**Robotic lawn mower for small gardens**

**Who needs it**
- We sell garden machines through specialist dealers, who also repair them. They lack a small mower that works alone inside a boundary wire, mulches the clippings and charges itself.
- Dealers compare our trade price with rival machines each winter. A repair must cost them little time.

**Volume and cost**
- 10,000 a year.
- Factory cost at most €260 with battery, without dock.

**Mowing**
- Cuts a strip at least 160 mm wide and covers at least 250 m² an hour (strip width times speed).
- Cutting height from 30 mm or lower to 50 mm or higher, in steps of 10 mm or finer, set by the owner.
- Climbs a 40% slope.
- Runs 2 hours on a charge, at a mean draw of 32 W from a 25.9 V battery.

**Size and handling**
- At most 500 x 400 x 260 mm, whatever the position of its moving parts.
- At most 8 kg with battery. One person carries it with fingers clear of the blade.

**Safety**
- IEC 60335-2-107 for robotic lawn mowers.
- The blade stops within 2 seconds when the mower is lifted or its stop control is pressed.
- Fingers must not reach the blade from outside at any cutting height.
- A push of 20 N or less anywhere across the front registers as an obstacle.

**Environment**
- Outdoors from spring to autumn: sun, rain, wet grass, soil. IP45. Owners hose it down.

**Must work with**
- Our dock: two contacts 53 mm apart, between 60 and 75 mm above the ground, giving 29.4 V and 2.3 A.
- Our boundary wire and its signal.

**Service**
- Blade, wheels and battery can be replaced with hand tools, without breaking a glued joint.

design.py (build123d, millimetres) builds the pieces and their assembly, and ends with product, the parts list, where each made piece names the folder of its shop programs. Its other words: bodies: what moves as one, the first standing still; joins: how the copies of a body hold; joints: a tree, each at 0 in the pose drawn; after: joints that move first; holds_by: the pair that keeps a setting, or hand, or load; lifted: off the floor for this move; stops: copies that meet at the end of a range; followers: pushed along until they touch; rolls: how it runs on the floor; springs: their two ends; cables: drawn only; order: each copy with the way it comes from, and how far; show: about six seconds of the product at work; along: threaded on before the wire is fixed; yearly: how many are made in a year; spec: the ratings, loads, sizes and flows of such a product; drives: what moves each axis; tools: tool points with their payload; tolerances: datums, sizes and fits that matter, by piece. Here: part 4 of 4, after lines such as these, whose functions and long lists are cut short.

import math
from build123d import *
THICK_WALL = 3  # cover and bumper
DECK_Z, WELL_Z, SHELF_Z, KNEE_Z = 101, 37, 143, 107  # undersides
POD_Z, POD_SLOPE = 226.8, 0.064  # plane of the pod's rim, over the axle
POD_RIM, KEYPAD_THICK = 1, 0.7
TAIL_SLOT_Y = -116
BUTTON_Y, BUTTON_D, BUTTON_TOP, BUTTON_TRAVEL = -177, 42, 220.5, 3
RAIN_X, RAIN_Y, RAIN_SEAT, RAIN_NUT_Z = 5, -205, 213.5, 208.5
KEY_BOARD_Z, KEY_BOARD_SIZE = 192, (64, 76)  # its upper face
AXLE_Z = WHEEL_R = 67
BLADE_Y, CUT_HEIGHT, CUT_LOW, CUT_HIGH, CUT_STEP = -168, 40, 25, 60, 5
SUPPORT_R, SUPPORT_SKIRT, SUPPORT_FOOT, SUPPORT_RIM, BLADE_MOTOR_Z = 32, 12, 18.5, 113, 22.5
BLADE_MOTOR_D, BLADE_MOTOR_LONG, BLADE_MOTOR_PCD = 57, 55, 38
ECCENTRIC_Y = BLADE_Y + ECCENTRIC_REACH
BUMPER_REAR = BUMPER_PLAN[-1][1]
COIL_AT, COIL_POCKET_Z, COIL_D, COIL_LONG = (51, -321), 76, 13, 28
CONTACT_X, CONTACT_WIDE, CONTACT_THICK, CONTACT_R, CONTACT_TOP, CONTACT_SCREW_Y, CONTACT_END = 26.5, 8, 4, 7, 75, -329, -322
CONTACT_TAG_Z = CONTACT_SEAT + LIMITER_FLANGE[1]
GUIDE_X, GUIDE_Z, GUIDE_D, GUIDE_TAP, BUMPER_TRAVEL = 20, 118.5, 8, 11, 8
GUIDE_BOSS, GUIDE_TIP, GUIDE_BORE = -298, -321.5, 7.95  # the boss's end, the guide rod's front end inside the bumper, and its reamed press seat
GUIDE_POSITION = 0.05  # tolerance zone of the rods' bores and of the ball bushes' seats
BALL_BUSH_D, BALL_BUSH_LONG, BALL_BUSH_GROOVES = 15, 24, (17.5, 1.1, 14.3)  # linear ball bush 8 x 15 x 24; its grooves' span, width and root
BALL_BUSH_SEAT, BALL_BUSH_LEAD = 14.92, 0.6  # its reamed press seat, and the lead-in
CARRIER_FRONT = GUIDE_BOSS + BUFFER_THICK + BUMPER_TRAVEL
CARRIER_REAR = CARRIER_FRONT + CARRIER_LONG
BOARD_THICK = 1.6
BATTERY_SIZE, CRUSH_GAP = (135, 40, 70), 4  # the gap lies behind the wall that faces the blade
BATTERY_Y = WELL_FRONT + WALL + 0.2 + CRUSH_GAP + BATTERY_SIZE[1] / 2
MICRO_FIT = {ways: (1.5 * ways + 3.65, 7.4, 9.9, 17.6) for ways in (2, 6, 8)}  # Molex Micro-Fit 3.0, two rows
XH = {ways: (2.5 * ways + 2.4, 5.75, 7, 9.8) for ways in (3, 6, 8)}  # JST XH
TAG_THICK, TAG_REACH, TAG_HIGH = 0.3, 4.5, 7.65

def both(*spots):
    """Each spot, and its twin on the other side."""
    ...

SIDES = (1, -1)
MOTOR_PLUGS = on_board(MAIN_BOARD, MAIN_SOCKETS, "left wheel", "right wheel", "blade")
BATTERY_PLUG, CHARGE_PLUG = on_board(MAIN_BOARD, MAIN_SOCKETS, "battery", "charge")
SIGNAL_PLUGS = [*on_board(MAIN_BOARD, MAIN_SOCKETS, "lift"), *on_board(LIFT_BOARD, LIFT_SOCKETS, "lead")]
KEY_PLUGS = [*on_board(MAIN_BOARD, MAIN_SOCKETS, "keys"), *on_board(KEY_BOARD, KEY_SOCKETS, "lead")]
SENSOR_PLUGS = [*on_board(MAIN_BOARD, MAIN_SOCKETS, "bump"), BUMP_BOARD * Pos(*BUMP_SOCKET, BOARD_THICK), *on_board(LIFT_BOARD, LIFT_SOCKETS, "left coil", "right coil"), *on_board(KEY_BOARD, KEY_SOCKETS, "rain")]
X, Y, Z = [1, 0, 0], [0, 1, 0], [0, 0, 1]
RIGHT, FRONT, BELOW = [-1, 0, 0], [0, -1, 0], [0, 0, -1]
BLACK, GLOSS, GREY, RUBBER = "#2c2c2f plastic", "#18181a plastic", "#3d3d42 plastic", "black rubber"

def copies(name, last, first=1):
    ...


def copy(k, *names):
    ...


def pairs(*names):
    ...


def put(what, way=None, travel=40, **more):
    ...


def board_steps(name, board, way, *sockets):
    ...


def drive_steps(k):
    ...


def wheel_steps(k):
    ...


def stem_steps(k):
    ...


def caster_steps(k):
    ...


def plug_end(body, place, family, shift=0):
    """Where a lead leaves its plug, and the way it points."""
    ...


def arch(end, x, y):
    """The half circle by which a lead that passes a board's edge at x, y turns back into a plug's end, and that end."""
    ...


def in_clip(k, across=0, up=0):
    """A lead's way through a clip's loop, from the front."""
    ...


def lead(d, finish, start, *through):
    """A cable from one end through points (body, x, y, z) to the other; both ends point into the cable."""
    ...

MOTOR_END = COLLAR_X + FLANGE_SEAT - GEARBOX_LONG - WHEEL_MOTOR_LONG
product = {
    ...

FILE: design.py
    # Rails:
    #   PACK, 25.9 V (29.4 V full): battery, through its lead and a 10 A fuse. The dock feeds it 2.3 A through the contacts, the charge wires, a 4 A fuse, a switch that the controller holds, and a diode.
    #   VM, 9.4 A peak, for the three drivers: from PACK through the drive switch, which is shut only while the stop latch is set. While it is open, a 3.3 ohm resistor lies across VM.
    #   LOGIC, 0.1 A: from the dock through a resistor that damps its lead, or from PACK through a switch that the ON key shuts and the controller holds. Switched off, the mower draws under 0.1 mA.
    #   5 V, 0.3 A: step-down converter from LOGIC, for the motors' Hall sensors and the buzzer. 3.3 V, 0.15 A: regulator from 5 V, for the controller, the radio and the sensors.
    # Drives, each by an 8-core lead (three phases, three Hall signals, 5 V, ground) from its own three-phase driver, whose divider limits the current:
    #   left and right wheel, 0.95 A rated and 1.9 A peak; blade, 2.8 A rated and 5.6 A peak. They brake through their drivers' diodes into the resistor, the blade with 5.2 A at most.
    # Inputs of the controller:
    #   two lift sensors and two boundary coils (coil wires, lift board, lift lead); bump sensor (bump lead); battery thermistor (battery lead);
    #   keys (keypad tail), rain electrodes (rain wires) and two stop sensors, all by the key board and the key lead; tilt sensor on the main board.
    # The five Hall switches are on while their magnets are at rest, and pulled up on the main board: a lost or reversed magnet, a dead switch or a broken core reads as stop, lift or bump.
    #   They let go after 2 of the button's 3, 3 of the bumper's 8 and 6 of a caster's 8.
    # Either stop sensor clears the stop latch without the controller, which cuts VM and puts the drivers to sleep; it stays cleared until the start key is pressed.
    "cables": [
        *(lead(4, RUBBER, ["frame", [s * MOTOR_END, 0, AXLE_Z], [-s, 0, 0]], ("frame", s * 16, 2, 72), ("frame", s * 12, 7, 86), ("frame", s * 27, 19, 110), ("frame", s * 50, 28, 137),
               *arch(plug_end("frame", place, MICRO_FIT[8]), s * 55, 29)) for s, place in zip(SIDES, MOTOR_PLUGS)),
        lead(5, RUBBER, ["cutter", [-8, BLADE_Y - 6, CUT_HEIGHT + BLADE_MOTOR_Z + BLADE_MOTOR_LONG], Z], ("cutter", -5, -176.5, 149), ("frame", -25, -161.5, 180.5), ("frame", -42, -138.5, 160), ("frame", -38.5, -130.5, 133.5), *in_clip(1),
             ("frame", -34.5, -86, 133), ("frame", -34, -88, 172), ("frame", -55, -72.5, 181.5), plug_end("frame", MOTOR_PLUGS[2], MICRO_FIT[8])),
        lead(4.5, "red rubber", ["frame", [42, BATTERY_Y + BATTERY_SIZE[1] / 2, 98], Y], ("frame", 41, -2, 108), ("frame", 32, 23, 136), *arch(plug_end("frame", BATTERY_PLUG, MICRO_FIT[6]), 30, 30)),
        *(lead(1.8, colour, ["bumper", [s * (CONTACT_X - TAG_REACH), CONTACT_SCREW_Y, CONTACT_TAG_Z + TAG_HIGH - 1.5], Z], ("bumper", s * 16, -329, 92), ("bumper", s * 8, -326, 109), ("bumper", s * 6, -317, 117),
               ("bumper", s * 5, -304, 122), ("frame", s * 5, -284, 124), ("frame", s * 5, -250, 126), ("frame", 18 + s * 2, -220 - s, 139), ("frame", 48 + s, -203 - s, 132), *in_clip(0, s * 0.95, 1.25),
               ("frame", 56 + s, -135, 132), ("frame", 58 + s, -98, 156), ("frame", 65 + s, -70, 171), plug_end("frame", CHARGE_PLUG, MICRO_FIT[2], 1.2 * s)) for s, colour in zip(SIDES, ("red rubber", RUBBER))),
        lead(3, "grey rubber", *arch(plug_end("bumper", SIGNAL_PLUGS[1], XH[6]), 0, -321.5)[::-1], ("bumper", 0, -318, 124.5), ("bumper", 0, -310, 121), ("frame", 0, -284, 123), ("frame", 0, -250, 124.5), ("frame", 18, -220, 135),
             ("frame", 48, -203, 128), *in_clip(0, 0, -0.95), ("frame", 55, -135, 128), ("frame", 50, -95, 147), ("frame", 49, -69.5, 166), plug_end("frame", SIGNAL_PLUGS[0], XH[6])),
        lead(2.2, "grey rubber", plug_end("frame", SENSOR_PLUGS[1], XH[3]), ("frame", 9, -213, 129.5), ("frame", 31, -203, 130), ("frame", 50, -190, 134), ("frame", 56, -166, 135), ("frame", 44, -125, 138), ("frame", 33, -88, 150), ("frame", 32, -67.5, 163.5),
             plug_end("frame", SENSOR_PLUGS[0], XH[3])),
        # with slack to lift the cover and reach the plug
        lead(3, "grey rubber", plug_end("frame", KEY_PLUGS[1], XH[8]), ("frame", 18, -115, 168), ("frame", 20, -85, 174), ("frame", 22, -25, 182), ("frame", 0, 2, 184), ("frame", -28, -12, 182), ("frame", -38, -45, 173),
             plug_end("frame", KEY_PLUGS[0], XH[8])),
        *(lead(1.1, colour, ["bumper", [s * (COIL_AT[0] + 2.5 * pin), COIL_AT[1], COIL_POCKET_Z + THICK_WALL + COIL_LONG], Z], ("bumper", s * (50 + pin), -327, 115), ("bumper", s * (47 + pin), -332, 125),
               ("bumper", s * 38, -333, 137 + pin), ("bumper", s * (27 - pin), -331, 138 + pin), plug_end("bumper", place, XH[3], -2.5 * s * pin))
          for s, place in zip(SIDES, SENSOR_PLUGS[2:]) for pin, colour in zip(SIDES, ("red rubber", RUBBER))),
        *(lead(1.2, "grey rubber", ["frame", [s * (RAIN_X + TAG_REACH), RAIN_Y, RAIN_NUT_Z - TAG_HIGH + 1.5], BELOW], ("frame", s * 6 - 4, -204, 191),
               *arch(plug_end("frame", SENSOR_PLUGS[4], XH[3], -2.5 * s), s * 3 - 9, -203)) for s in SIDES),
        lead(0.3, "clear", ["frame", [0, TAIL_SLOT_Y, POD_Z - POD_RIM + POD_SLOPE * TAIL_SLOT_Y], BELOW], ("frame", 0, TAIL_SLOT_Y, 195), ("frame", 0, -118, 190), ["frame", [0, -123, KEY_BOARD_Z - BOARD_THICK - 1], Y]),
    ],
    "order": [
        put("Chassis-1"), put("Vent-1", Z, 70), *drive_steps(1), *drive_steps(2),
        put(["Battery-1", *pairs("Weight")], Z, 150), {"group": "holder", "steps": [put("Battery holder-1"), put("Battery pad-1", BELOW, 10)]}, put("@holder", Z, 90), put(copies("Holder screw", 4), Z, 90),
        {"group": "cutter", "steps": [put("Motor support-1"), put("Blade shaft seal-1", Z, 110), put("Motor gasket-1", Z, 110), put(["Blade motor-1", "Blade motor shaft-1"], Z, 130), put(copies("Motor screw", 4), BELOW),
                                      put("Shaft key-1", X)]},
        put(pairs("Height spring"), Z, 80), put("@cutter", Z, 150), put(pairs("Height washer"), Z, 20), put(pairs("Height screw"), Z),
        {"group": "eccentric", "steps": [put("Eccentric-1"), put("Eccentric seal-1", BELOW, 25)]},
        put("@eccentric", Z, 100, turn={"at": [0, ECCENTRIC_Y, DECK_Z], "axis": Z, "angle": 180}), put("Circlip-1", Y, 20), put(["Detent plunger-1", "Detent ball-1"], Z),
        put("Bellows-1", BELOW, 70), put(["Sleeve tie-1", "Support tie-1"], in_place="tied"),
        put("Outer guard-1", BELOW, 110), put("Inner guard-1", BELOW, 80), put(copies("Guard washer", 6), BELOW, 80), put(copies("Guard screw", 6), BELOW, 90),
        board_steps("bump board", "Bump board-1", Z, "Sensor socket-2"), put("@bump board", Z, 70), put(pairs("Bump board screw"), Z, 70),
        {"group": "bumper", "steps": [
            put("Bumper body-1"), put(pairs("Guide rod"), Y), put(pairs("Guide clip"), Z), put(pairs("Arm insert", "Upper bush", "Boundary coil"), Z, 70), put(pairs("Lower bush"), BELOW),
            put(pairs("Contact sleeve"), Z, 80), put(pairs("Contact seal"), BELOW, 20), put(pairs("Charge contact"), BELOW, 20), put(pairs("Contact tag"), Z, 80), put(pairs("Contact washer"), Z, 80), put(pairs("Contact screw"), Z, 80),
            {"group": "arm", "steps": [put("Magnet holder-1"), put("Bump magnet-1", BELOW, 10)]}, put("@arm", Y, 60), put(pairs("Arm screw"), Z),
            board_steps("lift board", "Lift board-1", Z, "Signal socket-2", "Sensor socket-3", "Sensor socket-4"), put("@lift board", Z), put(copies("Lift board screw", 4), Z), put(["Signal plug-2", "Sensor plug-3", "Sensor plug-4"], Z, 20),
            *stem_steps(1), *stem_steps(2),
            {"group": "bumper cover", "steps": [put("Bumper cover-1"), put("Bumper gasket-1", BELOW, 20)]},
            put(copies("Bumper screw seal", 4), Z, 20), put("@bumper cover", Z), put(copies("Bumper screw", 4), BELOW, 60), *caster_steps(1), *caster_steps(2),
            put(pairs("Bumper buffer"), Y, 100), put(pairs("Bumper spring"), Y, 110), put("Boot-1", Y, 110), put("Boot tie-1", in_place="tied"),
            {"group": "carrier", "steps": [put("Bumper carrier-1"), put(pairs("Front bush"), FRONT), put(pairs("Rear bush"), Y)]},
            put("@carrier", Y, 90), put(pairs("Bumper stop"), Y), put(pairs("Guide washer"), Y), put(pairs("Guide screw"), Y)]},
        put("@bumper", FRONT, 100), put(copies("Carrier screw", 4), Z, 60), put("Boot tie-2", in_place="tied"), put("Sensor plug-2", Z, 60), put(pairs("Cable clip"), Z, 60), put(pairs("Clip screw"), Z, 70),
        put(pairs("Board support"), Z, 50), put(copies("Support screw", 4), Z),
        board_steps("main board", "Main board-1", Z, *copies("Motor socket", 3), *copy(1, "Battery socket", "Charge socket", "Signal socket", "Key socket", "Sensor socket")),
        put("@main board", Z, 50), put(copies("Main board screw", 4), Z, 50), put([*copies("Motor plug", 3), *copy(1, "Charge plug", "Signal plug", "Key plug", "Sensor plug")], Z), put("Battery plug-1", Z),
        {"group": "cover", "steps": [
            put("Cover-1"), put(copies("Cover insert", 6), BELOW), put(copies("Plate seal", 6), Z), put("Top plate-1", Z, 60), put(copies("Plate screw", 6), BELOW, 60), put("Keypad-1", Z, 20),
            put(pairs("Electrode seal"), Z, 20), put(pairs("Rain electrode"), Z, 20), put(pairs("Electrode tag"), BELOW, 70), put(pairs("Electrode nut"), BELOW, 70),
            put("Button seal-1", Z, 20), put("Button washer-1", Z, 20), put("Button spring-1", Z, 20), put("Stop button-1", Z, 40), put("Button magnet-1", BELOW, 60), put("Button screw-1", BELOW, 70),
            board_steps("key board", "Key board-1", BELOW, "Key socket-2", "Sensor socket-5"), put("@key board", BELOW, 50), put(copies("Key board screw", 4), BELOW, 60), put(["Key plug-2", "Sensor plug-5"], BELOW, 50)]},
        put(["Main gasket-1", *copies("Screw seal", 6)], Z, 50), put("@cover", Z, 70), put(copies("Cover screw", 6), BELOW, 160),
        put("Movable guard-1", BELOW), put(copies("Dish screw", 4), BELOW),
        put("Blade hub-1", BELOW), put("Hub washer-1", BELOW), put("Hub screw-1", BELOW), put("Blade-1", BELOW), put(copies("Blade screw", 4), BELOW),
        *wheel_steps(1), *wheel_steps(2),
    ],
    "show": [
        {"move": {"eccentric": 180}, "seconds": 0.4}, {"move": {"cutting height": -10}, "seconds": 0.5}, {"move": {"eccentric": 0}, "seconds": 0.4},
        {"move": {"roll": 420, "blade": -2880}, "seconds": 2.5, "steady": True},
        {"move": {"bumper": BUMPER_TRAVEL, "blade": -3240}, "seconds": 0.3, "steady": True},
        {"move": {"roll": 250, "bumper": 0, "blade": -4680, "left caster.turn": 180, "right caster.turn": -180}, "seconds": 1.4, "steady": True},
        {"move": {"stop button": BUTTON_TRAVEL, "blade": -4860}, "seconds": 0.5},
    ],
    "tolerances": {  # both guide rods must run free in their ball bushes
        "Bumper carrier": {"features": [{"at": [x, y, BALL_BUSH_SEAT / 2], "position": GUIDE_POSITION} for x, y in both((GUIDE_X, CARRIER_FRONT + BALL_BUSH_LONG / 2), (GUIDE_X, CARRIER_REAR - BALL_BUSH_LONG / 2))]},
        "Bumper body": {"features": [{"at": [x, y, GUIDE_Z], "d": GUIDE_BORE, "position": GUIDE_POSITION} for x, y in both((GUIDE_X, (GUIDE_BOSS + BUMPER_REAR) / 2))]},
    },
    "spec": {"size": [420, 290, 220], "grams": 7100, "volts": 25.9, "watts": 32, "run_hours": 2, "ip": 45},
}
